**Take-out robot for injection moulding machines**

**Who and why**
- A firm that rents automation to packaging moulders needs a top-entry robot. It takes snack-box lids out of 270 t machines and stacks them on a conveyor.
- Units change site by crane and forklift, run three shifts and get crashed by new operators.
- 200 robots a year.

**Work**
- Payload 5 kg.
- Four lids on a 180 mm square, each with a flat at least 70 mm across. They are picked upright and laid face down.
- Strokes of at least 1,500 mm to the conveyor, 600 mm along the clamp axis and 1,050 mm vertically.
- Take-out in 1.5 s: 800 mm down, 60 mm to the part and back, 0.1 s to grip, and up. Whole cycle 6 s.
- Repeatability 0.2 mm.

**Room**
- Nothing higher than 3,650 mm above the floor.
- With the arm drawn back, at most 700 mm from the adapter's centre toward the clamp, so the crane reaches the mould.
- At most 0.1 m² of floor taken.
- Mass up to 400 kg.

**Fits**
- Platen adapter: four M20 threads on 350 × 220 mm, 1,800 mm above the floor.
- The tool must pass over guards 1,900 mm high.
- EUROMAP 67 interface with 50 poles.
- Single-phase 230 V, 16 A, 3 kW; air at 5.5 bar.

**Safety**
- Loss of power or air must drop neither arm nor lids.
- The stop circuit has two channels.

**Cost and maker**
- Works cost up to €10,000.
- The maker is a mid-sized automation builder with machining, sheet metal, welding, assembly and electrical shops. Suppliers offer castings, extrusions, mouldings, coatings, circuit boards and motion parts.

## Design

**What the numbers ask**

A dip of 800 mm in 0.4 s needs 20 m/s² and 4 m/s at the tool. I allow 8 m/s² for the traverse and 6 m/s² crosswise. Estimated moving masses are: carriage 22 kg, ram 42, upper arm stage 11, lower stage 6, flip yoke and tool 1.5, payload 5. They are to be confirmed on the scales.

**1. An arm that fits under the roof**

The arm's guides end about 2,645 mm above the floor. A one-piece arm with 1,050 mm of stroke would rise to 3,695 mm, above the 3,650 limit. I use two stages: the first moves 600 mm, and a belt round wheels at its ends doubles that to 1,200 mm. The top stays at 3,294 mm. The price is that the second stage's load counts twice at the drive.

**2. A crosswise ram, not a fixed crosswise beam**

With the arm back, its mounting plate is 317 mm from the adapter's centre. A fixed beam would have to reach 600 mm further, to 917 mm, against 700 allowed. So the whole ram slides through the carriage with the arm at its tip. Drawn back, the suction cups are the outermost point, at 598 mm with the tool upright, 640 mm with it face down and 663 mm in mid-swing. The ram's tail then reaches 1,100 mm over the injection unit, and the hopper must stand clear of it; the buyer has yet to confirm this.

The ram is an aluminium extrusion, 60 × 160 × 1,232 mm. Fully out, about 38 kg hangs some 1.03 m ahead of the front guide block. With I = 10.9 × 10⁶ mm⁴ it sags FL³/3EI = 0.18 mm. Milling it from solid would turn some 20 kg of metal into chips, which the cost aim rules out.

**3. A beam that resists twist**

The overhung arm twists the beam more than it bends it. A closed steel tube, 254 × 152.4 × 6.35 mm, has about 600 times the torsional stiffness of the same wall slit open. A 12.7 mm wall would add about 80 kg to an estimated 370 and break the 400 kg limit.

The pedestal puts the beam's underside at 2,200 mm. The raised tool's lowest point is then 2,098 mm, and 2,075 mm in mid-swing, over the 1,900 mm guards. At the far end of travel the moving mass would load the pedestal with 87.5 × 9.81 × 1.6 = 1,370 N m, so a slim post with a levelling foot carries that end. The foot covers 0.011 m². A floor cabinet of the size needed would cover 0.17 m², so the cabinet hangs on the beam's root.

**4. Rail seats without machining a whole beam**

Two flat bars are welded on top. The beam is straightened to 0.3 mm, then the bars are ground from 6.35 to 5.9 mm; the 0.45 mm of stock covers the error. This is cheaper than milling a 2.2 m weldment all over. The rear rail lies against six dowels.

**5. Three servo axes**

All motors run at 3,000 rpm through 5:1 planetary reducers.

| Axis | Moving mass | Force needed | Rated / peak | Speed |
|---|---|---|---|---|
| Traverse, 750 W | 87.5 kg | 700 N | 364 / 1,091 N | 2.0 m/s |
| Crosswise, 400 W | 65.5 kg | 393 N | 265 / 773 N | 1.5 m/s |
| Lift, 1.5 kW | 23.5 kg | 963 N | 731 / 2,133 N | 4.0 m/s at the tool |

- The lift force is 11 × (9.81 + 10) + 2 × 12.5 × (9.81 + 20).
- Over a 6 s cycle the traverse accelerates or brakes for 1 s, so its effective force is 700 × √(1/6) = 286 N, below rated. The lift comes to about 470 N.
- The traverse uses a module 2 rack and a 32-tooth pinion. A belt that long would be softer in some carriage positions than in others.
- The crosswise belt is 25 mm wide on a 15-tooth pulley.
- The lift motor stays on the ram. Riding on the arm, motor and reducer (9.75 kg) would add 9.75 × 19.8 = 193 N.
- The lift belt is 50 mm wide. Two back idlers keep 12 pulley teeth in mesh, good for an estimated 2,160 N. If pretension equals the working pull, both runs load the reducer shaft with at most 1,920 N against 3,200 allowed.
- Heavy size 25 ball guides carry the traverse and size 20 the ram. With the ram out, the rear pair of blocks is pulled up with roughly (23.5 × 9.81 × 1.1 + 42 × 9.81 × 0.5) / 0.14 = 3.3 kN.

**6. A wrist with two positions**

The lids need only upright and face down, so an air cylinder does the work of a fourth servo at less cost. A 40 mm bore at 5.5 bar gives 691 N on a rack, and 20.7 N m at the 30 mm pinion radius; the rod side gives 17.4 N m. Payload and tool ask about 13 N m. Two screwed-in pads set the end angles.

Four 63 mm cups at 0.6 bar of vacuum press with 748 N. At a friction of 0.4 they hold 299 N, against 5 × 29.8 = 149 N. Two dowels bring a changed tool back to its place.

**7. Crashes, stops and lost supply**

- Shock absorbers end all three servo slides, 5 mm past the software limits. The traverse brings about 176 J to a 340 J absorber. The ram brings 73 J and the lift 122 J, each to a 160 J absorber. With the motor still pushing, (2,133 + 353) N × 19 mm adds 47 J: the lift's 169 J is a miss. It needs a larger absorber or a lower torque limit before release.
- Each axis stops in 0.25 s or less. The safety relay therefore cuts drive torque 0.4 s after the stop.
- The lift brake holds 8 N m. The load asks 353 N × 0.0318 m / 5 = 2.25 N m.
- Check valves hold the wrist and the vacuum when the air fails.

**8. Cables and hoses**

Three chains follow the slides, with bend radii of 100, 75 and 100 mm. The last carries only tubes and the wrist switches' lead, because no motor rides on the arm. An I/O board on the carriage reads the limit, wrist and vacuum switches and drives the tool's valves, so one bus cable serves them. Three safety switches are wired past it. Main switch, stop button and pendant sit on the post, within reach from the floor.

**Making 200 a year**

- Pedestal, beam, post: sawn tube and laser-cut plate, welded and painted. Casting patterns would not pay.
- Ram and arm stages: own extrusion dies. On the ram and the upper stage, each rail's seat and holes are milled in one set-up, so the rail lies against a true shoulder.
- Carriage, head and wrist plates: milled 6061-T6. Where position matters, two dowels meet a hole and a slot, so their distance may scatter.
- Covers, cabinet, trays: laser-cut and folded, with clinch nuts in thin sheet.
- Pulleys: 7075-T6, turned, gaps milled, hard anodised. Racks and pinions: C45, induction hardened.
- Bought: guides, servos, reducers, belts, absorbers, cylinder, valves, chains and electrics.

**Assembly and service**

1. Bolt the pedestal down, then the beam on it and the post under its end.
2. Fit rails, rack, chain tray and carriage.
3. Build the ram with its drives and closed belt clamp. Bring it sideways onto the carriage wall.
4. Lower reducer and pinion into the carriage on their plate; the play in its screw holes sets the backlash.
5. Build wrist and arm on the bench and screw the arm to the head. Lay the lift belt round its pulley and fit the back idlers.
6. Add chains, valves, cabinet and wiring. Tension the belts, fit covers, set zero points.

For service the traverse drive lifts out upward. Three 50 mm holes in each side of the beam take slings. Fork pockets aren't in the model yet and must be added.

**Check against the brief**

- Payload 5 kg: drives, belt, brake and wrist meet it by calculation; cup grip on real lids to be tested.
- Lid pattern and flats: met, cups on 180 mm, 63 mm across.
- Strokes: met, 1,700, 700 and 1,200 mm against 1,500, 600 and 1,050.
- Take-out: 0.4 + 0.2 + 0.1 + 0.2 + 0.4 = 1.3 s calculated; to be tested with the arm's settling.
- Cycle: about 4.2 s calculated; to be tested.
- Repeatability 0.2 mm: to be tested. The traverse teeth as drawn have 0.2 mm of backlash, so the play left after setting, with the reducer's, must be worked out first.
- Height: met, 3,294 mm, and 3,318 with an absorber fully in.
- Clamp side: met, 663 mm at the worst point of the wrist's swing. Floor: met, 0.011 of 0.1 m².
- Mass: 370 kg estimated; to be weighed.
- Adapter pattern: met, four M20 on 350 × 220 mm. Guard height: met, 2,075 mm over 1,900. EUROMAP 67: 50-pole socket drawn; signals to be tested on a machine.
- Supply: motors total 2.65 kW at their shafts, planned at 3 kW; the cycle's draw with losses is to be worked out, then measured.
- Holding without power or air, and the two-channel stop: provided for; to be tested.
- Cost: not costed. Tube beam, extrusions and air wrist serve it. Parts and hours must be priced against €10,000.
- Three-shift life: not shown; guides, belts and reducers to be calculated.
- Crashes into the end stops: the lift misses, 169 J against 160 J, until it is changed as in section 7. Into mould or guards: not shown; the drives' force limits have to be set.
- Change of site: sling holes drawn; fork pockets still to be added.

Weak spots that remain:
- Straightening the beam and brushing large sheet edges are handwork.
- The arm's tension screws must not be longer than M6 × 30; at full take-up their tips clear the wheel flange by 2.8 mm.
- On the crosswise belt that gap shrinks to 0.1 mm at 4 mm of take-up, so the setting instruction stops at 3 mm. This stays open: an M6 × 35 instead of the M6 × 40 would leave 5.1 mm.

design.py (build123d, millimetres) builds the pieces and their assembly, and ends with product, the parts list, where each made piece names the folder of its shop programs. Its other words: bodies: what moves as one, the first standing still; joins: how the copies of a body hold; joints: a tree, each at 0 in the pose drawn; couples: gears, screws, belts and cables; cables: drawn only; order: each copy with the way it comes from, and how far; show: about six seconds of the product at work; stands: false if it is held, hung or bolted down; mounted: what a wall, door or bench holds; hosted: borne by the machine named in part_of; part_of: the larger machine; yearly: how many are made in a year; spec: the ratings, loads, sizes and flows of such a product; drives: what moves each axis; tools: tool points with their payload; unit: two parts of one bought reducer or screw. Part 1 of 5:

FILE: design.py
"""High-speed take-out robot for an injection moulding machine: traverse beam, crosswise ram, two-stage arm, air wrist.

x runs along the beam toward the post, y along the clamp axis toward the injection unit, z up from the floor.
"""

import functools
import math
from collections import namedtuple

from build123d import *


X, Y, Z = Vector(1, 0, 0), Vector(0, 1, 0), Vector(0, 0, 1)

# Stock thicknesses
THIN, SHEET, STRAP, BRACKET, FLAT, BAR, PLATE, SLAB = 1.21, 1.9, 3.04, 4.76, 6.35, 9.53, 12.7, 19.05

TRAVERSE, CROSSWISE, LIFT, FLIP = (-40, 1660), (-600, 100), (-190, 410), (0, 90)
OVERRUN, TRIP = 5, 2  # from a software limit to its shock absorber, and to its switch

# Hydraulic shock absorbers: thread, body, stroke, cap and lock nut. They take 340 and 160 J in an emergency, against 176 J of the traverse, 73 of the ram and 122 of the lift
Absorber = namedtuple("Absorber", "d length stroke cap_d cap_l nut_flats nut_h")
LARGE_ABSORBER, ABSORBER, ABSORBER_PITCH = Absorber(24, 108, 25, 18, 10, 30, 8), Absorber(20, 88, 19, 16, 8, 24, 6), 1.5

# Ball guides: the heavy series under the overhung ram, the low one on the arm
Guide = namedtuple("Guide", "name rail_w rail_h bolt bolt_l sink height block_w block_l body_l gap pitch screw deep")
HG25 = Guide("HGL25CA", 23, 22, 6, 25, 9, 36, 48, 84, 58, 5.5, (35, 35), 6, 6)
HG20 = Guide("HGH20CA", 20, 17.5, 5, 20, 8.5, 30, 44, 77.5, 50.5, 4.6, (36, 32), 5, 6)
EG20 = Guide("EGH20CA", 20, 15.5, 5, 16, 8.5, 28, 42, 69, 48, 6, (32, 32), 5, 7)
EG15 = Guide("EGH15CA", 15, 12.5, 4, 16, 5.3, 24, 34, 57, 40, 4.5, (26, 26), 4, 6)
RAIL_PITCH = 60

# AC servos with the usual 60, 80 and 100 flanges, and their 5:1 planetary reducers
Servo = namedtuple("Servo", "flange pilot circle bolt shaft reach length rotor torque peak")
SERVO_400, SERVO_750, SERVO_1500 = Servo(60, 50, 70, 4, 14, 30, 100, 36, 1.3, 3.8), Servo(80, 70, 90, 5, 19, 35, 115, 47, 2.4, 7.2), Servo(100, 95, 115, 8, 19, 55, 200, 50, 4.8, 14)
Reducer = namedtuple("Reducer", "body pilot spigot circle bolt shaft shoulder reach length key key_l end")
SIZE_60, SIZE_90 = Reducer(60, 40, 3, 52, 5, 14, 9, 37, 80, 5, 20, 5), Reducer(90, 68, 8, 80, 6, 22, 12, 48, 100, 6, 28, 8)
RATIO, EFFICIENCY, MOTOR_RPM, MOTOR_FLANGE_T, PLUG_Y = 5, 0.97, 3000, 8, 11
COLLAR_WALL, COLLAR_L, COLLAR_GAP, SLIT, COLLAR_GRIP = 11, 13, 5, 1.5, 6.75  # the reducers' clamping hubs
KEYWAY = {5: (3, 2.3), 6: (3.5, 2.8)}  # DIN 6885: depth in the shaft and in the hub

# T10 belts, 25 wide, and 50 wide on the lift
BELT_PITCH, BELT_W, LIFT_BELT_W, BAND, BELT_TOOTH, CORD = 10, 25, 50, 2, 2.5, 0.93
LIFT_PULLEY_L, LIFT_TEETH, CROSS_TEETH = 56, 20, 15
LIFT_PULLEY_R, CROSS_PULLEY_R = (round(n * BELT_PITCH / math.tau - CORD, 1) for n in (LIFT_TEETH, CROSS_TEETH))
IDLER_R, BACK_IDLER_R, IDLER_W, BACK_IDLER_W, RIM, RIM_T = CROSS_PULLEY_R, 30, 29, 54, 3, 1.5
FLANGE_BORE, FLANGE_PRESS = 38, 0.08  # the flanges of the 15-tooth wheels are pressed on
PIN_COLLAR, BACK_PIN_COLLAR, PIN_COLLAR_D, BACK_PIN_FOOT, END_PLAY, WASHER_D, WASHER_T = 1, 8, 19, 31, 0.5, 18, 1.5
Bearing = namedtuple("Bearing", "bore ring w")
IDLER_BEARING, WRIST_BEARING, BEARING_D, BEARING_LIP = Bearing(15, 19.2, 7), Bearing(12, 17.1, 8), 28, 25  # 6902 and 6001
BEARING_SEAT = BEARING_D - 0.02  # N7: the outer ring is pressed in
Clamp = namedtuple("Clamp", "l w along across groove")  # a belt clamp's plate, the pitches of its screws, and the length of its grooves
CLAMP, LIFT_CLAMP, CLAMP_T, GROOVE_W, GROOVE_DEEP = Clamp(60, 41, 40, 32, 29.2), Clamp(70, 66, 50, 58, 54.2), 8, 5.556, 2.7
SLIDER_T, SLIDER_W, SLIDER_TAIL, LUG_FROM, LUG_TO, LUG_H, JACK_H, JACK_GAP, SLIDER_SLOTS, SLIDER_PLAY = 8.5, 36, 75, 29, 41, 19, 12.7, 9, (-40, -62), 8
BELT_OVER_SEAT = SLIDER_T + PIN_COLLAR + IDLER_W / 2

# Beam, pedestal and post
PLATEN_Z = 1800  # top of the machine's fixed platen
BEAM_Z, BEAM_W, BEAM_H, TUBE_WALL, TUBE_R, BEAM_X0, BEAM_X1 = 2200, 254, 152.4, 6.35, 12.7, -330, 1890
BEAM_TOP, BEAM_MID = BEAM_Z + BEAM_H, BEAM_Z + BEAM_H / 2
LIFTING_HOLES, LIFTING_D = (-235, 850, 1845), 50
SOLE_X0, SOLE_X1, SOLE_W, SOLE_BOLT_X, SOLE_BOLT_Y, SOLE_PITCH = -240, 810, 250, -220, 105, 200
SOLE_Z = BEAM_Z - PLATE
FOOT_L, FOOT_W, PLATEN_HOLES = 420, 280, (350, 220)  # M20 pattern of the platen adapter
COLUMN_L, COLUMN_W, COLUMN_Z0, COLUMN_Z1 = 355.6, 152.4, PLATEN_Z + SLAB, SOLE_Z - PLATE
GUSSET_L, GUSSET_ROOT, GUSSET_TIP, GUSSET_Y, GUSSET_LAND = 620, 190, 35, 50, 8
POST_X, POST_W, POST_WALL, POST_Z0, POST_HEAD, POST_RIB = 1850, 57.15, 3.175, 110, (-95, 38, 150), (60, 95)
POST_NUT_W, LEVELLER_D, LEVELLER_STUD = 70, 120, 150  # foot of the post
TRUNK_HOLE_D, TRUNK_AT = 32, (-45, 2232)  # the mains and the stop circuit go up the post and through the beam

# Traverse
Z_RAIL_Y, Z_RAIL_X0, Z_RAIL_L, PAD_T, FRONT_PAD_W, REAR_PAD_W = 70, -215, 2100, 5.9, 38.1, 66.675  # the pads are ground from flat bar on the welded and straightened beam
DOWEL_D, DOWEL_L, SHORT_DOWEL_L, DATUM_PINS, DATUM_PROUD = 6, 20, 16, 6, 4  # the rear rail is laid against a row of pins
DOWEL_SLIP_D, DOWEL_SLOT = 6.02, 2  # a pair of dowels is pressed into one piece; the other slips over them with a hole and a slot so much longer
PAD_EDGE, PAD_TOP = Z_RAIL_Y + FRONT_PAD_W / 2, BEAM_TOP + PAD_T
CAR_X0, CAR_X1, CAR_Y0, CAR_Y1, CAR_T, Z_BLOCKS_X = -130, 185, -98, 155, 15, (-85, 143)
CAR_Z = PAD_TOP + HG25.height
CAR_TOP = CAR_Z + CAR_T
MODULE, PINION_TEETH, PINION_X, PINION_Y, PINION_L, PINION_FACE, HUB_D = 2, 32, 75, -13, 44.5, 21, 36
DRIVE_PLATE_L, DRIVE_PLATE_W, DRIVE_PLATE_T, DRIVE_PLATE_BOLTS, DRIVE_HOLE_D = 114, 98, 8, (102, 44), 94  # reducer and pinion lift out as one
TOOTH_PITCH, PRESSURE_ANGLE, BACKLASH = math.pi * MODULE, 20, 0.1
RACK_W, RACK_H, RACK_TEETH, RACK_BOLT_Y, RACK_BOLTS = 25.4, 22.225, 288, 13, 12
RACK_L, RACK_Y, RACK_X0 = RACK_TEETH * TOOTH_PITCH, PINION_Y + MODULE * PINION_TEETH / 2, PINION_X - 16 * TOOTH_PITCH
STOP_W, STOP_H, STOP_Z, STOP_AXIS = 38.1, 90, 2288, 72  # steel blocks welded to the beam's rear wall
STOP_Y = (BEAM_W + STOP_W) / 2
STRIKER_X, STRIKER_L, STRIKER_W, STRIKER_H, STRIKER_BOLTS = -30, 60, 22.225, 47.625, 20
BUFFER_BLOCK_L, BUFFER_BLOCK_W, BUFFER_BLOCK_H, BUFFER_BOLTS, BUFFER_AT, RAM_BUFFERS_X = 40, 44, 28, (26, 30), 14.5, -65
JACK_BLOCK_L, JACK_BLOCK_W, JACK_BLOCK_BOLTS = 20, 34, 21
DOG_D, DOG_H, SENSE_GAP, SENSOR_D, SENSOR_PITCH, SENSOR_L, Z_SENSOR_Y, Z_SENSORS_X = 16, 27.5, 1, 8, 1, 45, 3, (-115, 165)
DOG_SINK, DOG_PAST = 6.2, DOG_D / 2 + TRIP  # the screw's head lies flush, so the switch sees an even face
CAM_W, CAM_H, CAM_L, CAM_BOLTS, ZONE_SWITCH_AT, OUTSIDE = 15.875, 19.05, 700, 4, (172, 105), 1000  # from this much traverse on, the cam reports the arm outside the machine
CLIP_T, CLIP_W, CLIP_REACH, LEAD_D, TUBE_D = 1.2, 9, 9, 3.5, 6  # P-clips, for a switch lead and for the vacuum tubes
LEAD_HOLE, LEAD_HOLE_D, LEAD_CLIPS_X = (-118, 122), 9, (-85, 30)  # the home switch's lead crosses under the carriage, clear of the ram

# Crosswise ram
RAM_X, RAM_Z, RAM_W, RAM_H, RAM_Y0, RAM_Y1, CHANNEL_W, CHANNEL_DEEP = -60, 2495, 60, 160, -402, 830, 70, 17
RAM_FACE = RAM_X + RAM_W / 2
CHANNEL_X = RAM_FACE - CHANNEL_DEEP
RAM_WALL, RAM_FLOOR, RAM_SEAT, RAM_BOSS, RAM_PORTS = 5, 8, 13, 16, ((-22, 72), (13, 43))
SEAT_DEEP, HEAD_DOWELS = 2, (22.5, 74)  # the rails lie in milled seats, each against a shoulder
X_RAIL_Z, X_RAIL_Y0, X_RAIL_L, X_BLOCKS_Y = 58, -375, 1160, (-40, 115)
WALL_X, WALL_T, WALL_Y0, WALL_TOP = RAM_FACE - SEAT_DEEP + HG20.height, 18, -75, 2580
RIB_X0, RIB_X1, RIB_T, RIBS_Y, RIB_WINDOW = WALL_X + WALL_T, 110, 15, (52.5, 147.5), (40, 60)
X_PULLEY_Y, X_IDLER_Y, X_CLAMP_Y, X_BELT_X, X_CLAMP_H = 870, -270, 74, CHANNEL_X + BELT_OVER_SEAT, 25
TAIL_Y0, TAIL_Y1, TAIL_W, TAIL_T, X_SENSORS_Y = 770, 905, 68, 8, (-66, 128)
DUCT_Y0, DUCT_Y1, DUCT_X1, DUCT_TOP, DUCT_BACK_LEG, DUCT_FRONT_LEG = -330, 520, -12, 2605, 48, 26
SHELF_Y0, SHELF_Y1, SHELF_TOP, SHELF_LIP = 570, 1000, 2584, 15  # carries the chain over the whole stroke

# Housings on the carriage
COVER_X1, COVER_BEVEL, COVER_RETURN = 141, 16, 75
GROMMET_D, GROMMET_Z = 9, CAR_TOP + 46  # way of the switch lead
DECK_X0, DECK_X1, DECK_Y0, DECK_LIP, HOOD_TOP, HOOD_BEVELS = 0, 208, -73, 46, 2675, (32, 20)
DECK_TOP = WALL_TOP + SHEET
HOOD_NOTCH = (70, 198, -20, 76, 8)  # way of the cables and tubes
TRIM_T, TRIM_LIP, BUSH_BORE, BUSH_L = 1, 4, 22, 6
BOARD_AT, BOARD_L, BOARD_W, BOARD_T, BOARD_EDGE, STANDOFF_D, STANDOFF_H = (64, 102), 100, 80, 1.6, 4, 4.2, 8

# Arm
HEAD_T, HEAD_X0, HEAD_X1, HEAD_HALF, Y_BLOCKS_Z = 15, -267, 2, 155, (RAM_Z - 115, RAM_Z + 115)
HEAD_WING, HEAD_STEP_X, HEAD_BUFFERS_X = 79, -120, -20  # the lift chain's loop comes down over the wing
HEAD_Y = RAM_Y0 - HEAD_T
ARM_X, UPPER_W, UPPER_D, UPPER_Z0, UPPER_Z1, ARM_WALL, ARM_BOSS, ARM_BOSS_W = -65, 44, 80, 1905, 2865, 4, 11, 12
UPPER_BACK = HEAD_Y - EG20.height
UPPER_Y, UPPER_FRONT, UPPER_SIDE, UPPER_MID = UPPER_BACK - UPPER_D / 2, UPPER_BACK - UPPER_D, ARM_X + UPPER_W / 2, (UPPER_Z0 + UPPER_Z1) / 2
ARM_RAIL_L, SPACER_L, SPACER_D, ARM_COVER_Z = 950, 47, 9.525, (2060, 2385, 2710)
SHOULDER_W, SHOULDER_H, ARM_END_T = 4, 2.5, PLATE  # a rib beside each rail is its datum
LOWER_W, LOWER_Z0, LOWER_Z1, LOWER_BLOCKS_Z, LOWER_CLAMP_Z, TUBE_HOLE_D, TUBES_IN_Z, TUBES_OUT_Z = 56, 1580, 2420, (2155, 2390), 2275, 25, 2080, 1690
LOWER_CLAMP_T, LOWER_WEB = 22, 10
LOWER_BACK = UPPER_FRONT - EG15.height
LOWER_Y, LOWER_FRONT = LOWER_BACK - LOWER_W / 2, LOWER_BACK - LOWER_W
RETURNS_Z = (UPPER_Z0 + LUG_TO + JACK_GAP, UPPER_Z1 - LUG_TO - JACK_GAP)
DOUBLING_X = UPPER_SIDE + BELT_OVER_SEAT
LIFT_PULLEY_X, LIFT_BELT_X, LIFT_BELT_Y, REDUCER_SINK = -215, -104, HEAD_Y - BACK_PIN_COLLAR - BACK_IDLER_W / 2, 9
ANCHOR_T, ANCHOR_GAP, ANCHOR_LUG, ANCHOR_LUG_H, ANCHOR_BOLTS = 8, 5, (37, 48), 9, 30  # the lug puts the tension screws in line with the belt's cords
BACK_IDLER_X, BACK_IDLER_Z = LIFT_BELT_X - BACK_IDLER_R, 40  # so close together that 12 of the pulley's teeth are in mesh
ANCHORS_Z = (UPPER_Z0 + ANCHOR_GAP + ANCHOR_LUG[1], UPPER_Z1 - ANCHOR_GAP - ANCHOR_LUG[1])
ARM_UP_ZONES = (20, 40)  # two switches report the arm clear of the mould so far under its upper limit, and one trips past each limit
Y_SENSOR_X, ARM_UP_Z = LIFT_BELT_X - ANCHOR_T / 2, ANCHORS_Z[0] + LIFT_CLAMP.l / 2 + LIFT[1]
Y_SENSORS_Z = (ARM_UP_Z - ARM_UP_ZONES[0], ANCHORS_Z[1] - LIFT_CLAMP.l / 2 + LIFT[0] - TRIP, ARM_UP_Z - ARM_UP_ZONES[1], ARM_UP_Z + TRIP)
GUARD_X1, GUARD_HALF, GUARD_SPACER_L, GUARD_SPACER_AT, HEAD_COVER_TOP, HEAD_COVER_L, HEAD_COVER_W = -122, 100, 72, (-175, -62), 2700, 82, 95
GUARD_Y = HEAD_Y - GUARD_SPACER_L - THIN
HEAD_VENTS, HEAD_VENT_L, HEAD_VENTS_AT = 3, 50, (38, 70)

# Wrist and tool
PIVOT_Z, WRIST_TEETH, WRIST_RACK_W, WRIST_RACK_D, WRIST_RACK_PITCH, WRIST_RACK_Z = 1400, 30, 19.05, 22.225, 11, (-60, 10)
WRIST_R = MODULE * WRIST_TEETH / 2
PIVOT_Y = LOWER_Y - WRIST_RACK_PITCH - WRIST_R
BORE, STROKE, CYLINDER_W, CYLINDER_L, CYLINDER_BOLTS, ROD_D, AIR_MPA = 40, 55, 52, 97.5, 40, 16, 0.55
FLIP_STROKE = WRIST_R * math.radians(FLIP[1])  # it leaves the piston 4 from each end cap: the two pads end the swing
PAD_BUFFER_D, PAD_BUFFER_L, BUFFER_STUD, PAD_STAND_OFF, PAD_NUT_H = 16, 10, 14, 4.5, 3  # each pad is screwed in or out to square the tool, and locked by its nut
BRIDGE_Z, BRIDGE_T, CHEEK_T, CHEEK_NOSE, CHEEK_TOP, CHEEK_BOLTS_Z = 61, 16, 10, 22, 270, (195, 225, 255)
TOOL_FACE, YOKE_T, YOKE_W, YOKE_H, EAR_R, EARS_W, YOKE_SLOT, SHAFT_D, SHAFT_KEY, SHAFT_KEY_L = 50, 10, 80, 160, 17, 55, 22, 15, 5, 50
BACKSTAY_Y, BACKSTAY_TOP, SHOE_T, SHOE_D, SHOE_STEM, SHOE_STEM_L = LOWER_Y + 12.3, 40, 3, 16, 10, 10
TOOL_BOLTS, TOOL_DOWELS, CUP_PITCH, TOOL_ARM_W, CUP_D, CUP_REACH = 64, 66, 180, 26, 63, 25  # four cavities
TOOL_DOWEL_SEAT = DOWEL_D - 0.02  # the yoke's through holes are reamed under size, so its dowels stay when the tool comes off
TUBE_CLIP_AT = (15, 38)  # behind and above the pivot: from here the lower cups only come nearer as the wrist flips

# Cable chains: outside and inside sizes, link pitch, bend radius, fixed and moving run from the loop's centre
Chain = namedtuple("Chain", "w h inner_w inner_h pitch radius fixed moving")
Z_CHAIN, X_CHAIN, Y_CHAIN = Chain(90, 36, 75, 25, 50, 100, 225, 925), Chain(46, 25, 38, 18, 32, 75, 96, 372), Chain(46, 25, 38, 18, 32, 100, 223, 555)
CHAIN_END_T, CHAIN_END_L, CHAIN_END_GAP, EAR_W, EAR_T, EAR_L, Y_CHAIN_FOOT = 6.5, 50, 0.5, 10, 6, 26, 4
OUTER_LAYER, INNER_LAYER, DIVIDER = 4, -5.5, (-2.2, -0.8)  # in the crosswise chain a divider parts the cables from the tubes
TRAY_Y, TRAY_W, TRAY_LIP, TRAY_BEND_R, TRAY_BRACKETS_X, TRAY_BRACKET_W, TRAY_BRACKET_TOP, TRAY_HOLE_X = 230, 132, 45, 3, (-300, 930, 1360, 1780), 70, 2330, 695
TRAY_FLOOR = CAR_Z - BRACKET - CHAIN_END_T - CHAIN_END_GAP - Z_CHAIN.h - 2 * Z_CHAIN.radius
Z_LOOP = Vector(1025, TRAY_Y, TRAY_FLOOR + Z_CHAIN.h / 2 + Z_CHAIN.radius)
X_LOOP = Vector(-52, 680, SHELF_TOP + X_CHAIN.h / 2 + X_CHAIN.radius)
Y_LOOP = Vector(-146, RAM_Y0 + Y_CHAIN_FOOT + Y_CHAIN.h / 2 - Y_CHAIN.radius, 2760)
Z_END_X, X_END_Y, Y_END_Z = Z_LOOP.X - Z_CHAIN.moving + CHAIN_END_L / 2, X_LOOP.Y - X_CHAIN.moving + CHAIN_END_L / 2, 2280
X_ROOF_Z = X_LOOP.Z + X_CHAIN.radius + X_CHAIN.h / 2 + CHAIN_END_GAP + CHAIN_END_T
ENTRY_L, ENTRY_W, ENTRY_T, ENTRY_SLOT, ENTRY_BOLTS, ENTRY_Z = 130, 52, 15, (100, 30), 116, 2212

# Cabinet at the root of the beam
CAB_X0, CAB_X1, CAB_Y0, CAB_W, CAB_Z0, CAB_Z1, CAB_LIP = -706, BEAM_X0 - PLATE, -BEAM_W / 2, 475, 2170, 2570, 20
CAB_Y1 = CAB_Y0 + CAB_W
PANEL_X, PANEL_Y0, PANEL_Y1, PANEL_Z0, PANEL_Z1 = CAB_X1 - SHEET - SPACER_L - STRAP, -78, 315, 2250, 2555
BACKING_W, BACKING_H, CABINET_BOLTS = 240, 140, (190, 100)
PANEL_EARTH, FRAME_EARTH, DOOR_EARTH, LUG_T, LUG_L, STUD_L = (270, 2360), (0, 2226), (290, 2400), 1.2, 20, 10
FAN_AT, FAN_W, FAN_T, FAN_BOLTS, BUTTON_D = (-570, 2470), 120, 25, 105, 22
RESISTORS_X, RESISTORS_Z, DOOR_HOOK, DOOR_PIN_L, DOOR_PINS = -575, (2235, 2297, 2359), 25, 16, [(15, 60), (15, CAB_W - 60)]
SOCKETS_X, SOCKETS_Z, SOCKETS_H, SOCKETS_Y1, AIR_INLET_Y, INTERFACE_Y, REGULATOR_AT = 130, 1858, 66, 330, 202, 272, (-295, -35)
INTERFACE_FLANGE, INTERFACE_BOLTS, INTERFACE_HOLE, INTERFACE_BACK = (102, 56), (92, 42), (74, 48), 70  # EUROMAP 67: bulkhead housing of size 32 A

# Main switch, stop button, pendant socket and mains inlet in an insulated box on the post, and the pendant in its holder, within reach from the floor
BOX_AT, BOX_L, BOX_W, BOX_DEEP, BOX_WALL, BOX_BOLTS, LID_BOLTS, BOX_HOLE_Z = (-10, 990), 280, 76, 110, 3, 200, (264, 60), 1050
MAIN_SWITCH_Z, STOP_BUTTON_Z, PENDANT_Z, INLET_Z = 1080, 1005, 945, 890
HANDSET_W, HANDSET_H, HANDSET_T, HOLDER_Z, HOLDER_W, HOLDER_H, HOLDER_DEEP, HOLDER_LIP = 150, 220, 45, 880, 56, 200, 56, 45

# Bought boxes on mounting ears: middle of the foot, width, length between the ears, height
Unit = namedtuple("Unit", "at w l h")
EAR_FOOT, EAR_REACH = 3, 12
PANEL_UNITS = {
    "Lift servo drive": Unit((-20, 2460), 80, 150, 180), "Traverse servo drive": Unit((60, 2460), 55, 150, 170), "Crosswise servo drive": Unit((122, 2460), 45, 150, 150),
    "Breaker": Unit((171, 2500), 36, 75, 70), "Interlock relays": Unit((171, 2410), 36, 50, 70), "Controller": Unit((247, 2460), 98, 150, 60), "Power supply": Unit((-20, 2305), 80, 75, 110),
    "Contactor-1": Unit((52, 2305), 45, 75, 85), "Contactor-2": Unit((102, 2305), 45, 75, 85), "Safety relay": Unit((155, 2305), 45, 75, 110), "Terminal block": Unit((240, 2305), 110, 50, 45)}
VALVE_BLOCK, EJECTORS = Unit((165, -20), 60, 70, 50), [Unit((x, 85), 25, 80, 55) for x in (142, 172)]
SENSOR_BOX, RESISTOR, DUMP_VALVE = Unit((-21, 2610), 28, 36, 24), Unit(None, 50, 150, 22), Unit((-100, 2240), 50, 70, 45)


def frame(origin, x_dir=X, z_dir=Z):
    return Plane(Vector(origin), x_dir=x_dir, z_dir=z_dir).location


def on(place, *points):
    """Points of a piece, where they lie in the robot."""
    return [(place * Pos(Vector(p))).position for p in points]


def way_of(place, way=Z):
    return on(place, way)[0] - place.position


def grid(a, b=None, z=0):
    return [(i * a / 2, j * (a if b is None else b) / 2, z) for i in (-1, 1) for j in (-1, 1)]


def rail_holes(length):
    count = int((length - 20) // RAIL_PITCH) + 1
    return [((k - (count - 1) / 2) * RAIL_PITCH, 0, 0) for k in range(count)]


# Where the pieces stand
BEAM_AT, SOLE_AT, TOP_PLATE_AT = Pos(0, 0, BEAM_MID), Pos(0, 0, SOLE_Z), Pos(0, 0, COLUMN_Z1)
FOOT_AT, COLUMN_AT = Pos(0, 0, PLATEN_Z), Pos(0, 0, COLUMN_Z0)
ROOT_PLATE_AT, END_PLATE_AT = frame((BEAM_X0, 0, BEAM_MID), -Y, -X), frame((BEAM_X1, 0, BEAM_MID), Y, X)
GUSSETS_AT = [frame((COLUMN_L / 2, y, COLUMN_Z1), X, -Y) for y in (-GUSSET_Y, GUSSET_Y + BRACKET)]
GUSSET_SLOPE = math.degrees(math.atan2(GUSSET_ROOT - GUSSET_TIP, GUSSET_L))
GUSSET_FLOOR_AT = Pos(COLUMN_L / 2 + 1.2, 0, COLUMN_Z1 - GUSSET_ROOT + GUSSET_LAND) * Rot(0, -GUSSET_SLOPE, 0)
POST_AT, POST_HEAD_AT, POST_NUT_AT = Pos(POST_X, 0, POST_Z0), Pos(POST_X, 0, BEAM_Z - BAR), Pos(POST_X, 0, POST_Z0 - SLAB)
POST_RIB_AT = frame((POST_X - POST_W / 2, BRACKET / 2, BEAM_Z - BAR), X, -Y)
Z_RAIL_X = Z_RAIL_X0 + Z_RAIL_L / 2
FRONT_PAD_AT, REAR_PAD_AT = Pos(Z_RAIL_X, FRONT_PAD_W / 2 - PAD_EDGE, BEAM_TOP), Pos(Z_RAIL_X, PAD_EDGE - REAR_PAD_W / 2, BEAM_TOP)
Z_RAILS_AT = [Pos(Z_RAIL_X, s * Z_RAIL_Y, PAD_TOP) for s in (-1, 1)]
Z_BLOCKS_AT = [Pos(x, s * Z_RAIL_Y, PAD_TOP) for s in (-1, 1) for x in Z_BLOCKS_X]
RACK_AT = Pos(RACK_X0, RACK_Y, PAD_TOP)
STOP_REACH, BUFFER_REACH = (OVERRUN + a.cap_l + a.stroke + length / 2 for a, length in ((LARGE_ABSORBER, STOP_W), (ABSORBER, BUFFER_BLOCK_L)))
STRIKER_AT = Pos(STRIKER_X, CAR_Y1 - STRIKER_W / 2, CAR_Z)
Z_STOPS_AT = [frame((STRIKER_X + t - s * (STRIKER_L / 2 + STOP_REACH), STOP_Y, STOP_Z), s * X) for t, s in zip(TRAVERSE, (1, -1))]
BUFFER_BLOCKS_AT = [*(frame((RAM_BUFFERS_X, y - t - s * BUFFER_REACH, RAM_Z - RAM_H / 2), s * Y, -Z) for y, t, s in zip((CAR_Y0, CAR_Y1), CROSSWISE[::-1], (1, -1))),
                    *(frame((HEAD_BUFFERS_X, HEAD_Y, z + t - s * BUFFER_REACH), s * Z, -Y) for z, t, s in zip((UPPER_Z1, UPPER_Z0), LIFT, (1, -1)))]
Z_BUFFERS_AT, BUFFERS_AT = [p * frame((STOP_W / 2, 0, STOP_AXIS), Y, X) for p in Z_STOPS_AT], [p * frame((BUFFER_BLOCK_L / 2, 0, BUFFER_AT), Y, X) for p in BUFFER_BLOCKS_AT]
DATUM_PINS_AT = [frame((Z_RAIL_X0 + (k + 0.5) * Z_RAIL_L / DATUM_PINS, Z_RAIL_Y - (HG25.rail_w + DOWEL_D) / 2, PAD_TOP + DATUM_PROUD), X, -Z) for k in range(DATUM_PINS)]
CAM_AT = Pos(ZONE_SWITCH_AT[0] + OUTSIDE, ZONE_SWITCH_AT[1], BEAM_TOP)
LEAD_CLIPS_AT = [frame((x, LEAD_HOLE[1] - CLIP_REACH, CAR_Z), Y, -Z) for x in LEAD_CLIPS_X]
DOGS_AT = [*(Pos(x + t + s * DOG_PAST, Z_SENSOR_Y, BEAM_TOP) for x, t, s in zip(Z_SENSORS_X, TRAVERSE, (-1, 1))),
           *(frame((CHANNEL_X, y - t + s * DOG_PAST, RAM_Z), Y, X) for y, t, s in zip(X_SENSORS_Y, CROSSWISE[::-1], (-1, 1)))]
SENSORS_AT = [*(Pos(x, Z_SENSOR_Y, BEAM_TOP + DOG_H + SENSE_GAP) for x in Z_SENSORS_X), *(frame((CHANNEL_X + DOG_H + SENSE_GAP, y, RAM_Z), Y, X) for y in X_SENSORS_Y),
              *(frame((Y_SENSOR_X, LIFT_BELT_Y + LIFT_CLAMP.w / 2 + SENSE_GAP, z), X, Y) for z in Y_SENSORS_Z), Pos(*ZONE_SWITCH_AT, BEAM_TOP + CAM_H + SENSE_GAP)]
SENSOR_NUTS_AT = [*(Pos(x, Z_SENSOR_Y, CAR_TOP) for x in Z_SENSORS_X), *(frame((RIB_X0, y, RAM_Z), Z, X) for y in X_SENSORS_Y), *(frame((Y_SENSOR_X, RAM_Y0, z), X, Y) for z in Y_SENSORS_Z), Pos(*ZONE_SWITCH_AT, CAR_TOP)]
TRAY_AT = Pos(0, TRAY_Y, TRAY_FLOOR - SHEET)
TRAY_BRACKETS_AT = [Pos(x, BEAM_W / 2, TRAY_FLOOR - SHEET - BRACKET) for x in TRAY_BRACKETS_X]
Z_CHAIN_AT, X_CHAIN_AT, Y_CHAIN_AT = Pos(Z_LOOP), frame(X_LOOP, Y, Z), frame(Y_LOOP, Z, -Y)
Z_END_AT, X_END_AT, Y_END_AT = Z_CHAIN_AT * Pos(Z_END_X - Z_LOOP.X, 0, Z_CHAIN.radius), X_CHAIN_AT * Pos(X_END_Y - X_LOOP.Y, 0, X_CHAIN.radius), Y_CHAIN_AT * Pos(Y_END_Z - Y_LOOP.Z, 0, Y_CHAIN.radius)
ENTRIES_AT = [frame((TRAY_HOLE_X, TRAY_Y, TRAY_FLOOR - SHEET), X, -Z), frame((CAB_X1, TRAY_Y, ENTRY_Z), Y, X)]

CARRIAGE_AT, WALL_AT = Pos(0, 0, CAR_Z), frame((WALL_X, 0, CAR_TOP), Y, X)
RIBS_AT = [frame((RIB_X0, y + RIB_T / 2, CAR_TOP), X, -Y) for y in RIBS_Y]
DOWELS_AT = [Pos(WALL_X + WALL_T / 2, y, CAR_TOP - 8) for y in (-8, 85)]
HEAD_DOWELS_AT = [frame((RAM_X + HEAD_DOWELS[0], RAM_Y0 - DOWEL_L / 2, RAM_Z + s * HEAD_DOWELS[1]), X, Y) for s in (-1, 1)]
DRIVE_PLATE_AT, Z_DRIVE_AT = Pos(PINION_X, PINION_Y, CAR_TOP), frame((PINION_X, PINION_Y, CAR_TOP + DRIVE_PLATE_T), Y, -Z)
X_DRIVE_AT = frame((CHANNEL_X, X_PULLEY_Y, RAM_Z), Y, X)
Y_DRIVE_AT = frame((LIFT_PULLEY_X, RAM_Y0 - REDUCER_SINK, RAM_Z), Z, -Y)
Z_MOTOR_AT, X_MOTOR_AT, Y_MOTOR_AT = Z_DRIVE_AT * Pos(0, 0, -SIZE_90.length), X_DRIVE_AT * Pos(0, 0, -SIZE_60.length) * Rot(0, 0, 90), Y_DRIVE_AT * Pos(0, 0, -SIZE_90.length)
CROSS_PULLEY_L = BELT_OVER_SEAT + IDLER_W / 2 - SIZE_60.shoulder
PINION_AT, X_PULLEY_AT, Y_PULLEY_AT = Z_DRIVE_AT * Pos(0, 0, SIZE_90.shoulder), X_DRIVE_AT * Pos(0, 0, SIZE_60.shoulder), Y_DRIVE_AT * Pos(0, 0, SIZE_90.shoulder)
END_WASHERS_AT, SMALL_END_WASHER_AT = [PINION_AT * Pos(0, 0, PINION_L), Y_PULLEY_AT * Pos(0, 0, LIFT_PULLEY_L)], X_PULLEY_AT * Pos(0, 0, CROSS_PULLEY_L)
END_WASHER_T = {8: 5.5, 5: 4}
DECK_AT, COVER_AT = Pos(0, 0, WALL_TOP), Pos(0, 0, CAR_TOP + 1)
GROMMET_AT = frame((COVER_X1, Z_SENSOR_Y, GROMMET_Z), Y, -X)
HOOD_ENDS_AT = [frame((0, y, DECK_TOP), X, -Y) for y in (DECK_Y0 + THIN, CAR_Y1)]
BOARD_PLACE = Pos(*BOARD_AT, WALL_TOP + STANDOFF_H)
BOARD_HOLES = grid(BOARD_L - 2 * BOARD_EDGE, BOARD_W - 2 * BOARD_EDGE)
STANDOFFS_AT = [Pos(p - Z * STANDOFF_H) for p in on(BOARD_PLACE, *BOARD_HOLES)]
VALVE_AT, EJECTORS_AT = Pos(*VALVE_BLOCK.at, DECK_TOP), [Pos(*u.at, DECK_TOP) for u in EJECTORS]
Z_ARM_AT, X_ARM_AT = Pos(Z_END_X, CAR_Y1, CAR_Z - BRACKET), Pos(0, CAR_Y1, WALL_TOP)

RAM_AT, DUCT_AT, SHELF_AT, TAIL_AT = Pos(RAM_X, 0, RAM_Z), Pos(0, 0, DUCT_TOP), Pos(0, 0, SHELF_TOP), X_DRIVE_AT
X_RAILS_AT = [frame((RAM_FACE - SEAT_DEEP, X_RAIL_Y0 + X_RAIL_L / 2, RAM_Z + s * X_RAIL_Z), Y, X) for s in (-1, 1)]
X_BLOCKS_AT = [frame((RAM_FACE - SEAT_DEEP, y, RAM_Z + s * X_RAIL_Z), Y, X) for s in (-1, 1) for y in X_BLOCKS_Y]
SLIDERS_AT = [frame((CHANNEL_X, X_IDLER_Y, RAM_Z), -Y, X), *(frame((UPPER_SIDE, UPPER_Y, z), way, X) for z, way in zip(RETURNS_Z, (-Z, Z)))]
JACK_BLOCK_AT = SLIDERS_AT[0] * Pos(LUG_TO + JACK_GAP + JACK_BLOCK_L / 2, 0, 0)
PINS_AT, BACK_PINS_AT = [p * Pos(0, 0, SLIDER_T) for p in SLIDERS_AT], [frame((BACK_IDLER_X, HEAD_Y, RAM_Z + s * BACK_IDLER_Z), X, -Y) for s in (-1, 1)]
IDLERS_AT, BACK_IDLERS_AT = [p * Pos(0, 0, PIN_COLLAR) for p in PINS_AT], [p * Pos(0, 0, BACK_PIN_COLLAR) for p in BACK_PINS_AT]
FLANGES_AT = [p * end for p in [*IDLERS_AT, X_PULLEY_AT * Pos(0, 0, CROSS_PULLEY_L - IDLER_W)] for end in (Pos(0, 0, RIM_T) * Rot(180, 0, 0), Pos(0, 0, IDLER_W - RIM_T))]
X_BELT_AT, DOUBLING_AT = frame((X_BELT_X, (X_PULLEY_Y + X_IDLER_Y) / 2, RAM_Z), Y, X), frame((DOUBLING_X, UPPER_Y, UPPER_MID), Z, X)
LIFT_BELT_AT, LIFT_LOOP_AT = frame((LIFT_BELT_X, LIFT_BELT_Y, UPPER_MID), X, -Y), frame((LIFT_PULLEY_X, LIFT_BELT_Y, RAM_Z), X, -Y)
CLAMPS_AT = [frame((X_BELT_X, X_CLAMP_Y, RAM_Z - IDLER_R), Y, Z), frame((DOUBLING_X, UPPER_Y + IDLER_R, RAM_Z), Z, -Y), frame((DOUBLING_X, UPPER_Y - IDLER_R, LOWER_CLAMP_Z), Z, Y),
             *(frame((LIFT_BELT_X + BAND, LIFT_BELT_Y, z), way, X) for z, way in zip(ANCHORS_Z, (-Z, Z)))]
X_CLAMP_BLOCK_AT, X_CLAMP_BACK_AT = CLAMPS_AT[0] * Pos(0, 0, CLAMP_T), CLAMPS_AT[0] * Pos(0, 0, -BAND - FLAT)
HEAD_CLAMP_AT, LOWER_CLAMP_AT, *ANCHORS_AT = [p * Pos(0, 0, -BAND) for p in CLAMPS_AT[1:]]
HEAD_AT = frame((0, RAM_Y0, RAM_Z), X, -Y)
GUARD_SPACER_PLACE = HEAD_AT * Pos(*GUARD_SPACER_AT, HEAD_T)
GUARD_AT, HEAD_COVER_AT, SENSOR_BOX_AT = Pos(0, GUARD_Y, RAM_Z), Pos(HEAD_X1, HEAD_Y, WALL_TOP), frame((SENSOR_BOX.at[0], RAM_Y0, SENSOR_BOX.at[1]), -X, Y)

UPPER_AT, LOWER_AT = Pos(ARM_X, UPPER_Y, UPPER_Z0), Pos(ARM_X, LOWER_Y, LOWER_Z0)
ARM_ENDS_AT = [Pos(ARM_X, UPPER_Y, z) for z in (UPPER_Z0 - ARM_END_T, UPPER_Z1)]
Y_RAIL_AT, Y_BLOCKS_AT = frame((ARM_X, UPPER_BACK, UPPER_MID), Z, Y), [frame((ARM_X, UPPER_BACK, z), Z, Y) for z in Y_BLOCKS_Z]
LOWER_RAIL_AT, LOWER_BLOCKS_AT = frame((ARM_X, UPPER_FRONT, UPPER_MID), Z, -Y), [frame((ARM_X, UPPER_FRONT, z), Z, -Y) for z in LOWER_BLOCKS_Z]
BUSHES_AT = [frame((ARM_X - LOWER_W / 2, LOWER_Y, TUBES_IN_Z), Y, X), frame((ARM_X, LOWER_FRONT, TUBES_OUT_Z), X, Y),
             frame((POST_X + POST_W / 2 + BOX_WALL, 0, BOX_HOLE_Z), Y, -X), frame((POST_X, 0, BEAM_Z + TUBE_WALL), X, -Z), frame((CAB_X1 - SHEET - BRACKET, *TRUNK_AT), Y, X)]
ARM_COVER_AT, Y_ARM_AT = frame((UPPER_SIDE + SPACER_L, UPPER_Y, UPPER_MID), Y, X), frame((ARM_X, LOWER_FRONT, Y_END_Z), X, -Y)
WRIST_AT, PIVOT_AT = Pos(ARM_X, LOWER_Y, PIVOT_Z), frame((ARM_X, PIVOT_Y, PIVOT_Z), Y, X)
CHEEKS_AT = [frame((ARM_X + s * LOWER_W / 2, PIVOT_Y, PIVOT_Z), Y, X) for s in (-1, 1)]
BRIDGE_AT, CYLINDER_AT = WRIST_AT * Pos(0, 0, BRIDGE_Z), WRIST_AT * Pos(0, 0, BRIDGE_Z + BRIDGE_T)
BACKSTAY_AT, SHAFT_AT = frame((ARM_X, BACKSTAY_Y, PIVOT_Z), X, -Y), PIVOT_AT * Rot(0, 0, 180)
BACKSTAY_LOW = YOKE_T - TOOL_FACE + PAD_BUFFER_L + PAD_STAND_OFF + 0.2
BRIDGE_FRONT = PIVOT_Y - LOWER_Y + BACKSTAY_LOW
PAD_NUTS_AT = [BRIDGE_AT * frame((0, BRIDGE_FRONT, BRIDGE_T / 2), X, -Y), frame((ARM_X, (BACKSTAY_Y + LOWER_BACK) / 2, PIVOT_Z + BACKSTAY_LOW), X, -Z)]
SHOE_AT, TOOL_AT = BACKSTAY_AT, frame((ARM_X, PIVOT_Y - TOOL_FACE, PIVOT_Z), X, -Y)
CUPS_AT = [TOOL_AT * Pos(p) for p in grid(CUP_PITCH, z=BRACKET)]
TOOL_DOWELS_AT = [TOOL_AT * Pos(s * TOOL_DOWELS / 2, 0, -YOKE_T) for s in (-1, 1)]
TUBE_CLIPS_AT = [frame((ARM_X + s * (LOWER_W / 2 + CHEEK_T), PIVOT_Y + TUBE_CLIP_AT[0] + CLIP_REACH, PIVOT_Z + TUBE_CLIP_AT[1]), -Y, s * X) for s in (-1, 1)]
WHEELS_AT = [(p, IDLER_W) for p in IDLERS_AT] + [(p, BACK_IDLER_W) for p in BACK_IDLERS_AT]
BEARINGS_AT = [p * Pos(0, 0, z) for p, w in WHEELS_AT for z in (0, w - IDLER_BEARING.w)]
WRIST_BEARINGS_AT = [PIVOT_AT * Pos(0, 0, z) for z in (-LOWER_W / 2 - WRIST_BEARING.w, LOWER_W / 2)]

CABINET_AT, CAB_LIDS_AT, DOOR_AT = Pos(CAB_X1, CAB_Y0, CAB_Z0), [Pos(CAB_X1, CAB_Y0, z) for z in (CAB_Z0 - SHEET, CAB_Z1)], Pos(CAB_X0, CAB_Y0, CAB_Z0)
PANEL_AT = frame((PANEL_X + STRAP, 0, PANEL_Z0), -Y, -X)
BACKING_AT = frame((CAB_X1 - SHEET, 0, BEAM_MID), -Y, -X)
LUGS_AT = [frame((PANEL_X, *PANEL_EARTH), Y, -X), frame((CAB_X1 - SHEET - BRACKET, *FRAME_EARTH), Y, -X), frame((CAB_X0, *DOOR_EARTH), -Z, X)]
STUDS_AT = [LUGS_AT[0] * Pos(0, 0, -STRAP), LUGS_AT[2] * Pos(0, 0, -SHEET)]
UNITS_AT = {name: frame((PANEL_X, *u.at), -Y, -X) for name, u in PANEL_UNITS.items()}
SPACERS_AT = [*(frame((UPPER_SIDE, UPPER_Y, z), Y, X) for z in ARM_COVER_Z), *(frame((CAB_X1 - SHEET, y, z), Y, -X) for y in (PANEL_Y0 + 8, PANEL_Y1 - 8) for z in (2370, 2535))]
FAN_PLACE = frame((FAN_AT[0], CAB_Y1 - SHEET, FAN_AT[1]), X, -Y)
RESISTORS_AT = [frame((RESISTORS_X, CAB_Y1 - SHEET, z), Z, -Y) for z in RESISTORS_Z]
DOOR_PINS_AT = [Pos(CAB_X0 + x, CAB_Y0 + y, CAB_Z1) for x, y in DOOR_PINS]
BOX_PLACE = frame((POST_X + POST_W / 2, *BOX_AT), Z, X)
BOX_LID_AT, BOX_FACE = BOX_PLACE * Pos(0, 0, BOX_DEEP), POST_X + POST_W / 2 + BOX_DEEP + BOX_WALL
MAIN_SWITCH_AT, STOP_BUTTON_AT, PENDANT_AT, INLET_AT = (frame((BOX_FACE, BOX_AT[0], z), Y, X) for z in (MAIN_SWITCH_Z, STOP_BUTTON_Z, PENDANT_Z, INLET_Z))
HOLDER_AT, HANDSET_AT = Pos(POST_X, POST_W / 2, HOLDER_Z), frame((POST_X, (POST_W + HOLDER_DEEP - HANDSET_T) / 2, HOLDER_Z + SHEET + HANDSET_H / 2), -X, Y)
DUMP_VALVE_AT = frame((DUMP_VALVE.at[0], BEAM_W / 2, DUMP_VALVE.at[1]), Z, Y)
SOCKETS_AT = Pos(SOCKETS_X, COLUMN_W / 2, SOCKETS_Z - SOCKETS_H / 2)
AIR_INLET_AT, INTERFACE_AT = (frame((SOCKETS_X - BRACKET, y, SOCKETS_Z), -Y, -X) for y in (AIR_INLET_Y, INTERFACE_Y))
REGULATOR_PLACE = frame((*REGULATOR_AT, BEAM_Z), Y, -Z)

# Screwed joints: standard, size, length, grip, the way the heads face, where they enter the tapped piece, and the body that carries them.
# Every screw on the beam and beyond goes in with medium threadlocker.
Screws = namedtuple("Screws", "standard d length grip way points body")
CAP, BUTTON, SUNK = "ISO4762", "ISO7380", "ISO10642"
PITCH = {3: 0.5, 4: 0.7, 5: 0.8, 6: 1, 8: 1.25, 10: 1.5, 12: 1.75, 20: 2.5, 24: 3}
CORE = {3: 2.5, 4: 3.3, 5: 4.2, 6: 5, 8: 6.8, 10: 8.5, 12: 10.2, 20: 17.5, 24: 21}
CLEAR = {3: 3.4, 4: 4.5, 5: 5.5, 6: 6.6, 8: 9, 10: 11, 12: 13.5, 20: 22}
COUNTERBORE = {4: 7.5, 5: 9.5, 6: 11, 8: 14}


def through(standard, d, length, grip, places, points, body, way=Z):
    """Screws at the same points of several like pieces."""
    return Screws(standard, d, length, grip, way_of(places[0], way), [p for place in places for p in on(place, *points)], body)


def rail_screws(guide, length, places, body):
    return through(CAP, guide.bolt, guide.bolt_l, guide.rail_h - guide.sink, places, rail_holes(length), body)


def block_screws(guide, length, grip, places, body):
    return through(CAP, guide.screw, length, grip, places, grid(*guide.pitch, z=guide.height), body)


def collar_screw(size, servo):
    return [(servo.shaft / 2 + 4.5, -SLIT / 2, COLLAR_GAP + COLLAR_L / 2 - size.length)]


def ear_screws(unit, places, body):
    return through(BUTTON, 4, 10 if body == "frame" else 8, EAR_FOOT, places, [(0, s * (unit.l + EAR_REACH) / 2, 0) for s in (-1, 1)], body)


def chain_ears(chain, z):
    return [(EAR_L / 2 - chain.fixed, s * (chain.w + EAR_W) / 2, z) for s in (-1, 1)]


def chain_end_holes(chain):
    return grid(CHAIN_END_L - 20, chain.inner_w - 10, chain.h / 2 + CHAIN_END_GAP + CHAIN_END_T)


CLAMP_HOLES, LIFT_CLAMP_HOLES = (grid(c.along, c.across, -BAND) for c in (CLAMP, LIFT_CLAMP))
ARM_PORTS = [(s * (UPPER_W - ARM_BOSS) / 2, 0) for s in (-1, 1)] + [(0, s * (UPPER_D - ARM_BOSS) / 2) for s in (-1, 1)]
SCREWS = {
    "platen": through(CAP, 20, 50, SLAB, [FOOT_AT], grid(*PLATEN_HOLES), "frame"),
    "beam": Screws(CAP, 12, 25, PLATE, -Z, [Vector(SOLE_BOLT_X + k * SOLE_PITCH, s * SOLE_BOLT_Y, SOLE_Z) for k in range(6) for s in (-1, 1)], "frame"),
    "post": Screws(CAP, 6, 16, BAR, -Z, [Vector(POST_X + x, s * 58, BEAM_Z) for x in (-75, 20) for s in (-1, 1)], "frame"),
    "traverse rails": rail_screws(HG25, Z_RAIL_L, Z_RAILS_AT, "frame"),
    "rack": through(CAP, 6, 35, RACK_H, [RACK_AT], [((k + 0.5) * RACK_L / RACK_BOLTS, RACK_BOLT_Y, 0) for k in range(RACK_BOLTS)], "frame"),
    "zone cam": through(CAP, 6, 20, CAM_H - DOG_SINK, [CAM_AT], [((k + 0.5) * CAM_L / CAM_BOLTS, 0, 0) for k in range(CAM_BOLTS)], "frame"),
    "traverse dogs": through(CAP, 6, 30, DOG_H - DOG_SINK, DOGS_AT[:2], [(0, 0, 0)], "frame"),
    "tray brackets": Screws(CAP, 6, 12, BRACKET, Y, [Vector(x, BEAM_W / 2, z) for x in TRAY_BRACKETS_X for z in (2240, 2310)], "frame"),
    "tray": Screws(BUTTON, 4, 8, SHEET, Z, [Vector(x, TRAY_Y + s * 54, TRAY_FLOOR - SHEET) for x in TRAY_BRACKETS_X for s in (-1, 1)], "frame"),
    "traverse chain": through(BUTTON, 4, 12, EAR_T, [Z_CHAIN_AT], chain_ears(Z_CHAIN, -Z_CHAIN.radius - Z_CHAIN.h / 2), "frame"),
    "tray entry": through(BUTTON, 4, 20, ENTRY_T, ENTRIES_AT[:1], [(s * ENTRY_BOLTS / 2, 0, 0) for s in (-1, 1)], "frame"),
    "cabinet entry": through(BUTTON, 4, 20, ENTRY_T, ENTRIES_AT[1:], [(s * ENTRY_BOLTS / 2, 0, 0) for s in (-1, 1)], "frame"),
    "cabinet": Screws(CAP, 8, 20, SHEET + BRACKET, -X, [Vector(CAB_X1, y, BEAM_MID + z) for y, z, _ in grid(*CABINET_BOLTS)], "frame"),
    "panel": through(CAP, 4, 55, SPACER_L + STRAP, SPACERS_AT[3:7], [(0, 0, 0)], "frame"),
    **{name: ear_screws(u, [UNITS_AT[name]], "frame") for name, u in PANEL_UNITS.items()},
    "earth": Screws(CAP, 5, 16, SHEET + BRACKET + LUG_T, -X, [Vector(CAB_X1, *FRAME_EARTH)], "frame"),
    "fan": through(BUTTON, 4, 10, SHEET, [FAN_PLACE], grid(FAN_BOLTS), "frame", -Z),
    "door": Screws(BUTTON, 4, 8, SHEET, -X, [Vector(CAB_X0, y, z) for y in (CAB_Y0 + 12, CAB_Y1 - 12) for z in (CAB_Z0 + 40, (CAB_Z0 + CAB_Z1) / 2, CAB_Z1 - 40)], "frame"),
    "socket bracket": Screws(CAP, 6, 12, BRACKET, Y, [Vector(SOCKETS_X - x, COLUMN_W / 2, SOCKETS_Z) for x in (30, 65)], "frame"),
    "interface socket": through(BUTTON, 4, 10, 4, [INTERFACE_AT], grid(*INTERFACE_BOLTS), "frame"),
    "regulator": through(CAP, 5, 16, 5, [REGULATOR_PLACE], [(s * 38, 0, 0) for s in (-1, 1)], "frame"),
    "dump valve": ear_screws(DUMP_VALVE, [DUMP_VALVE_AT], "frame"),
    "resistors": ear_screws(RESISTOR, RESISTORS_AT, "frame"),
    "button box": Screws(BUTTON, 5, 8, BOX_WALL, X, [Vector(POST_X + POST_W / 2, 0, BOX_AT[1] + s * BOX_BOLTS / 2) for s in (-1, 1)], "frame"),
    "box lid": through(BUTTON, 4, 12, BOX_WALL, [BOX_LID_AT], grid(*LID_BOLTS), "frame"),
    "pendant holder": Screws(BUTTON, 5, 8, SHEET, Y, on(HOLDER_AT, (0, 0, HOLDER_LIP + 30), (0, 0, HOLDER_H - 15)), "frame"),
    "traverse blocks": block_screws(HG25, 12, CAR_T - 8.5, Z_BLOCKS_AT, "carriage"),
    "wall": Screws(CAP, 8, 25, CAR_T - 8.5, -Z, [Vector(WALL_X + WALL_T / 2, y, CAR_TOP) for y in (-40, 10, 70, 115)], "carriage"),

    "rib feet": Screws(CAP, 6, 20, CAR_T - 7, -Z, [Vector(x, y, CAR_TOP) for y in RIBS_Y for x in (40, 85)], "carriage"),
    "rib backs": Screws(CAP, 6, 25, WALL_T - 7, -X, [Vector(RIB_X0, y, RAM_Z + z) for y in RIBS_Y for z in (-58, 0, 58)], "carriage"),
    "striker": through(CAP, 8, 20, CAR_T - 8.5, [STRIKER_AT], [(k * STRIKER_BOLTS, 0, 0) for k in (-1, 0, 1)], "carriage"),
    "lead clips": through(BUTTON, 4, 8, CLIP_T, LEAD_CLIPS_AT, [(0, 0, 0)], "carriage"),
    "drive plate": through(CAP, 6, 20, DRIVE_PLATE_T, [DRIVE_PLATE_AT], grid(*DRIVE_PLATE_BOLTS), "carriage"),
    "traverse reducer": through(CAP, 6, 16, DRIVE_PLATE_T, [Z_DRIVE_AT], grid(SIZE_90.circle / math.sqrt(2)), "carriage"),
    "traverse motor": through(CAP, 5, 16, MOTOR_FLANGE_T, [Z_MOTOR_AT], grid(SERVO_750.circle / math.sqrt(2)), "carriage", -Z),
    "traverse hub": through(CAP, 5, 16, COLLAR_GRIP, [Z_DRIVE_AT], collar_screw(SIZE_90, SERVO_750), "traverse rotor", Y),
    "pinion": through(SUNK, 8, 25, PINION_L + SIZE_90.shoulder - SIZE_90.reach + END_WASHER_T[8], [Z_DRIVE_AT], [(0, 0, SIZE_90.reach)], "pinion"),
    "traverse chain arm": Screws(CAP, 6, 16, BRACKET, -Z, [Vector(Z_END_X + x, CAR_Y1 - 30, CAR_Z) for x in (-20, 20)], "carriage"),
    "traverse chain end": through(BUTTON, 4, 10, BRACKET, [Z_END_AT], chain_end_holes(Z_CHAIN), "carriage"),
    "crosswise blocks": block_screws(HG20, 16, WALL_T - 7, X_BLOCKS_AT, "carriage"),
    "crosswise clamp": through(CAP, 4, 40, BAND + CLAMP_T + X_CLAMP_H, CLAMPS_AT[:1], CLAMP_HOLES, "carriage"),
    "crosswise clamp block": Screws(CAP, 6, 25, WALL_T - 7, X, [Vector(WALL_X, X_CLAMP_Y + s * 8, RAM_Z) for s in (-1, 1)], "carriage"),
    "deck": Screws(BUTTON, 5, 12, SHEET, Z, [Vector(x, y, WALL_TOP) for y in RIBS_Y for x in (45, 90)], "carriage"),
    "board": through(CAP, 3, 8, BOARD_T, [BOARD_PLACE], BOARD_HOLES, "carriage"),
    "valve block": ear_screws(VALVE_BLOCK, [VALVE_AT], "carriage"),
    "ejectors": ear_screws(EJECTORS[0], EJECTORS_AT, "carriage"),
    "hood left": Screws(BUTTON, 4, 8, THIN, -X, [Vector(DECK_X0, y, WALL_TOP + 36) for y in (-45, 125)], "carriage"),
    "hood right": Screws(BUTTON, 4, 8, THIN, X, [Vector(DECK_X1, y, WALL_TOP + 36) for y in (-45, 125)], "carriage"),
    "cover front": Screws(BUTTON, 4, 8, THIN, -Y, [Vector(WALL_X + WALL_T / 2, WALL_Y0, RAM_Z + z) for z in (-58, 58)], "carriage"),
    "cover rear": Screws(BUTTON, 4, 8, THIN, Y, [Vector(RIB_X1 - 12, CAR_Y1, RAM_Z + z) for z in (-45, 45)], "carriage"),
    "crosswise chain arm": Screws(CAP, 5, 16, BRACKET, Y, [Vector(45, CAR_Y1, RAM_Z + z) for z in (20, 45)], "carriage"),
    "crosswise chain end": through(BUTTON, 4, 10, BRACKET, [X_END_AT], chain_end_holes(X_CHAIN), "carriage"),
    "crosswise rails": rail_screws(HG20, X_RAIL_L, X_RAILS_AT, "ram"),
    "head": Screws(CAP, 8, 25, HEAD_T - 8.5, -Y, [Vector(RAM_X + x, RAM_Y0, RAM_Z + s * z) for x, z in RAM_PORTS for s in (-1, 1)], "ram"),
    "tail": Screws(BUTTON, 6, 16, TAIL_T, X, [Vector(CHANNEL_X, y, RAM_Z + s * 12) for y in (TAIL_Y0 + 15, RAM_Y1 - 15) for s in (-1, 1)], "ram"),
    "crosswise reducer": through(BUTTON, 5, 12, TAIL_T - 3.2, [X_DRIVE_AT], grid(SIZE_60.circle / math.sqrt(2)), "ram"),
    "crosswise motor": through(CAP, 4, 16, MOTOR_FLANGE_T, [X_MOTOR_AT], grid(SERVO_400.circle / math.sqrt(2)), "ram", -Z),
    "crosswise hub": through(CAP, 5, 16, COLLAR_GRIP, [X_DRIVE_AT], collar_screw(SIZE_60, SERVO_400), "crosswise rotor", Y),
    "crosswise pulley": through(SUNK, 5, 16, CROSS_PULLEY_L + SIZE_60.shoulder - SIZE_60.reach + END_WASHER_T[5], [X_DRIVE_AT], [(0, 0, SIZE_60.reach)], "crosswise pulley"),
    "crosswise slider": through(BUTTON, 6, 16, SLIDER_T, SLIDERS_AT[:1], [(x, 0, 0) for x in SLIDER_SLOTS], "ram"),
    "crosswise idler": through(BUTTON, 8, 40, PIN_COLLAR + IDLER_W + END_PLAY + WASHER_T, PINS_AT[:1], [(0, 0, 0)], "ram"),
    "jack block": through(CAP, 5, 20, LUG_H - 6, [JACK_BLOCK_AT], [(0, s * JACK_BLOCK_BOLTS / 2, 0) for s in (-1, 1)], "ram"),
    "crosswise jack": through(CAP, 6, 40, JACK_GAP + JACK_BLOCK_L, SLIDERS_AT[:1], [(LUG_TO, 0, JACK_H)], "ram", X),
    "ram buffers": through(CAP, 6, 35, BUFFER_BLOCK_H - 6, BUFFER_BLOCKS_AT[:2], grid(*BUFFER_BOLTS), "ram"),
    "head buffers": through(CAP, 6, 35, BUFFER_BLOCK_H - 6, BUFFER_BLOCKS_AT[2:], grid(*BUFFER_BOLTS), "ram"),
    "crosswise dogs": through(CAP, 6, 30, DOG_H - DOG_SINK, DOGS_AT[2:], [(0, 0, 0)], "ram"),
    "duct": Screws(BUTTON, 4, 10, SHEET, -X, [Vector(RAM_X - RAM_W / 2, DUCT_Y0 + 50 + k * 250, RAM_Z + RAM_PORTS[0][1]) for k in range(4)], "ram"),
    "chain shelf": Screws(BUTTON, 4, 10, SHEET, -X, [Vector(RAM_X - RAM_W / 2, SHELF_Y0 + 20 + k * 110, RAM_Z + RAM_PORTS[0][1]) for k in range(3)], "ram"),
    "crosswise chain": through(BUTTON, 4, 12, EAR_T, [X_CHAIN_AT], chain_ears(X_CHAIN, -X_CHAIN.radius - X_CHAIN.h / 2), "ram"),
    "lift reducer": through(CAP, 6, 16, HEAD_T - REDUCER_SINK, [Y_DRIVE_AT], grid(SIZE_90.circle / math.sqrt(2)), "ram"),
    "lift motor": through(CAP, 8, 20, MOTOR_FLANGE_T, [Y_MOTOR_AT], grid(SERVO_1500.circle / math.sqrt(2)), "ram", -Z),
    "lift hub": through(CAP, 5, 16, COLLAR_GRIP, [Y_DRIVE_AT], collar_screw(SIZE_90, SERVO_1500), "lift rotor", Y),
    "lift pulley": through(SUNK, 8, 40, LIFT_PULLEY_L + SIZE_90.shoulder - SIZE_90.reach + END_WASHER_T[8], [Y_DRIVE_AT], [(0, 0, SIZE_90.reach)], "lift pulley"),
    "back idlers": through(BUTTON, 8, 80, BACK_PIN_COLLAR + BACK_IDLER_W + END_PLAY + WASHER_T, BACK_PINS_AT, [(0, 0, 0)], "ram"),
    "lift blocks": block_screws(EG20, 16, HEAD_T - 5.5, Y_BLOCKS_AT, "ram"),
    "head clamp block": Screws(CAP, 6, 25, 12, -Y, [Vector(DOUBLING_X, HEAD_Y, RAM_Z + s * 9) for s in (-1, 1)], "ram"),
    "head clamp": through(CAP, 4, 20, BAND + CLAMP_T, CLAMPS_AT[1:2], CLAMP_HOLES, "ram"),
    "guard": Screws(BUTTON, 4, 8, THIN, -X, [Vector(HEAD_X0, RAM_Y0 - HEAD_T / 2, RAM_Z + z) for z in (-55, 55)], "ram"),
    "guard spacer": through(CAP, 4, 80, GUARD_SPACER_L + THIN, [GUARD_SPACER_PLACE], [(0, 0, 0)], "ram"),
    "head cover": Screws(BUTTON, 4, 8, THIN, X, [Vector(HEAD_X1, RAM_Y0 - HEAD_T / 2, RAM_Z + z) for z in (97, 128)], "ram"),
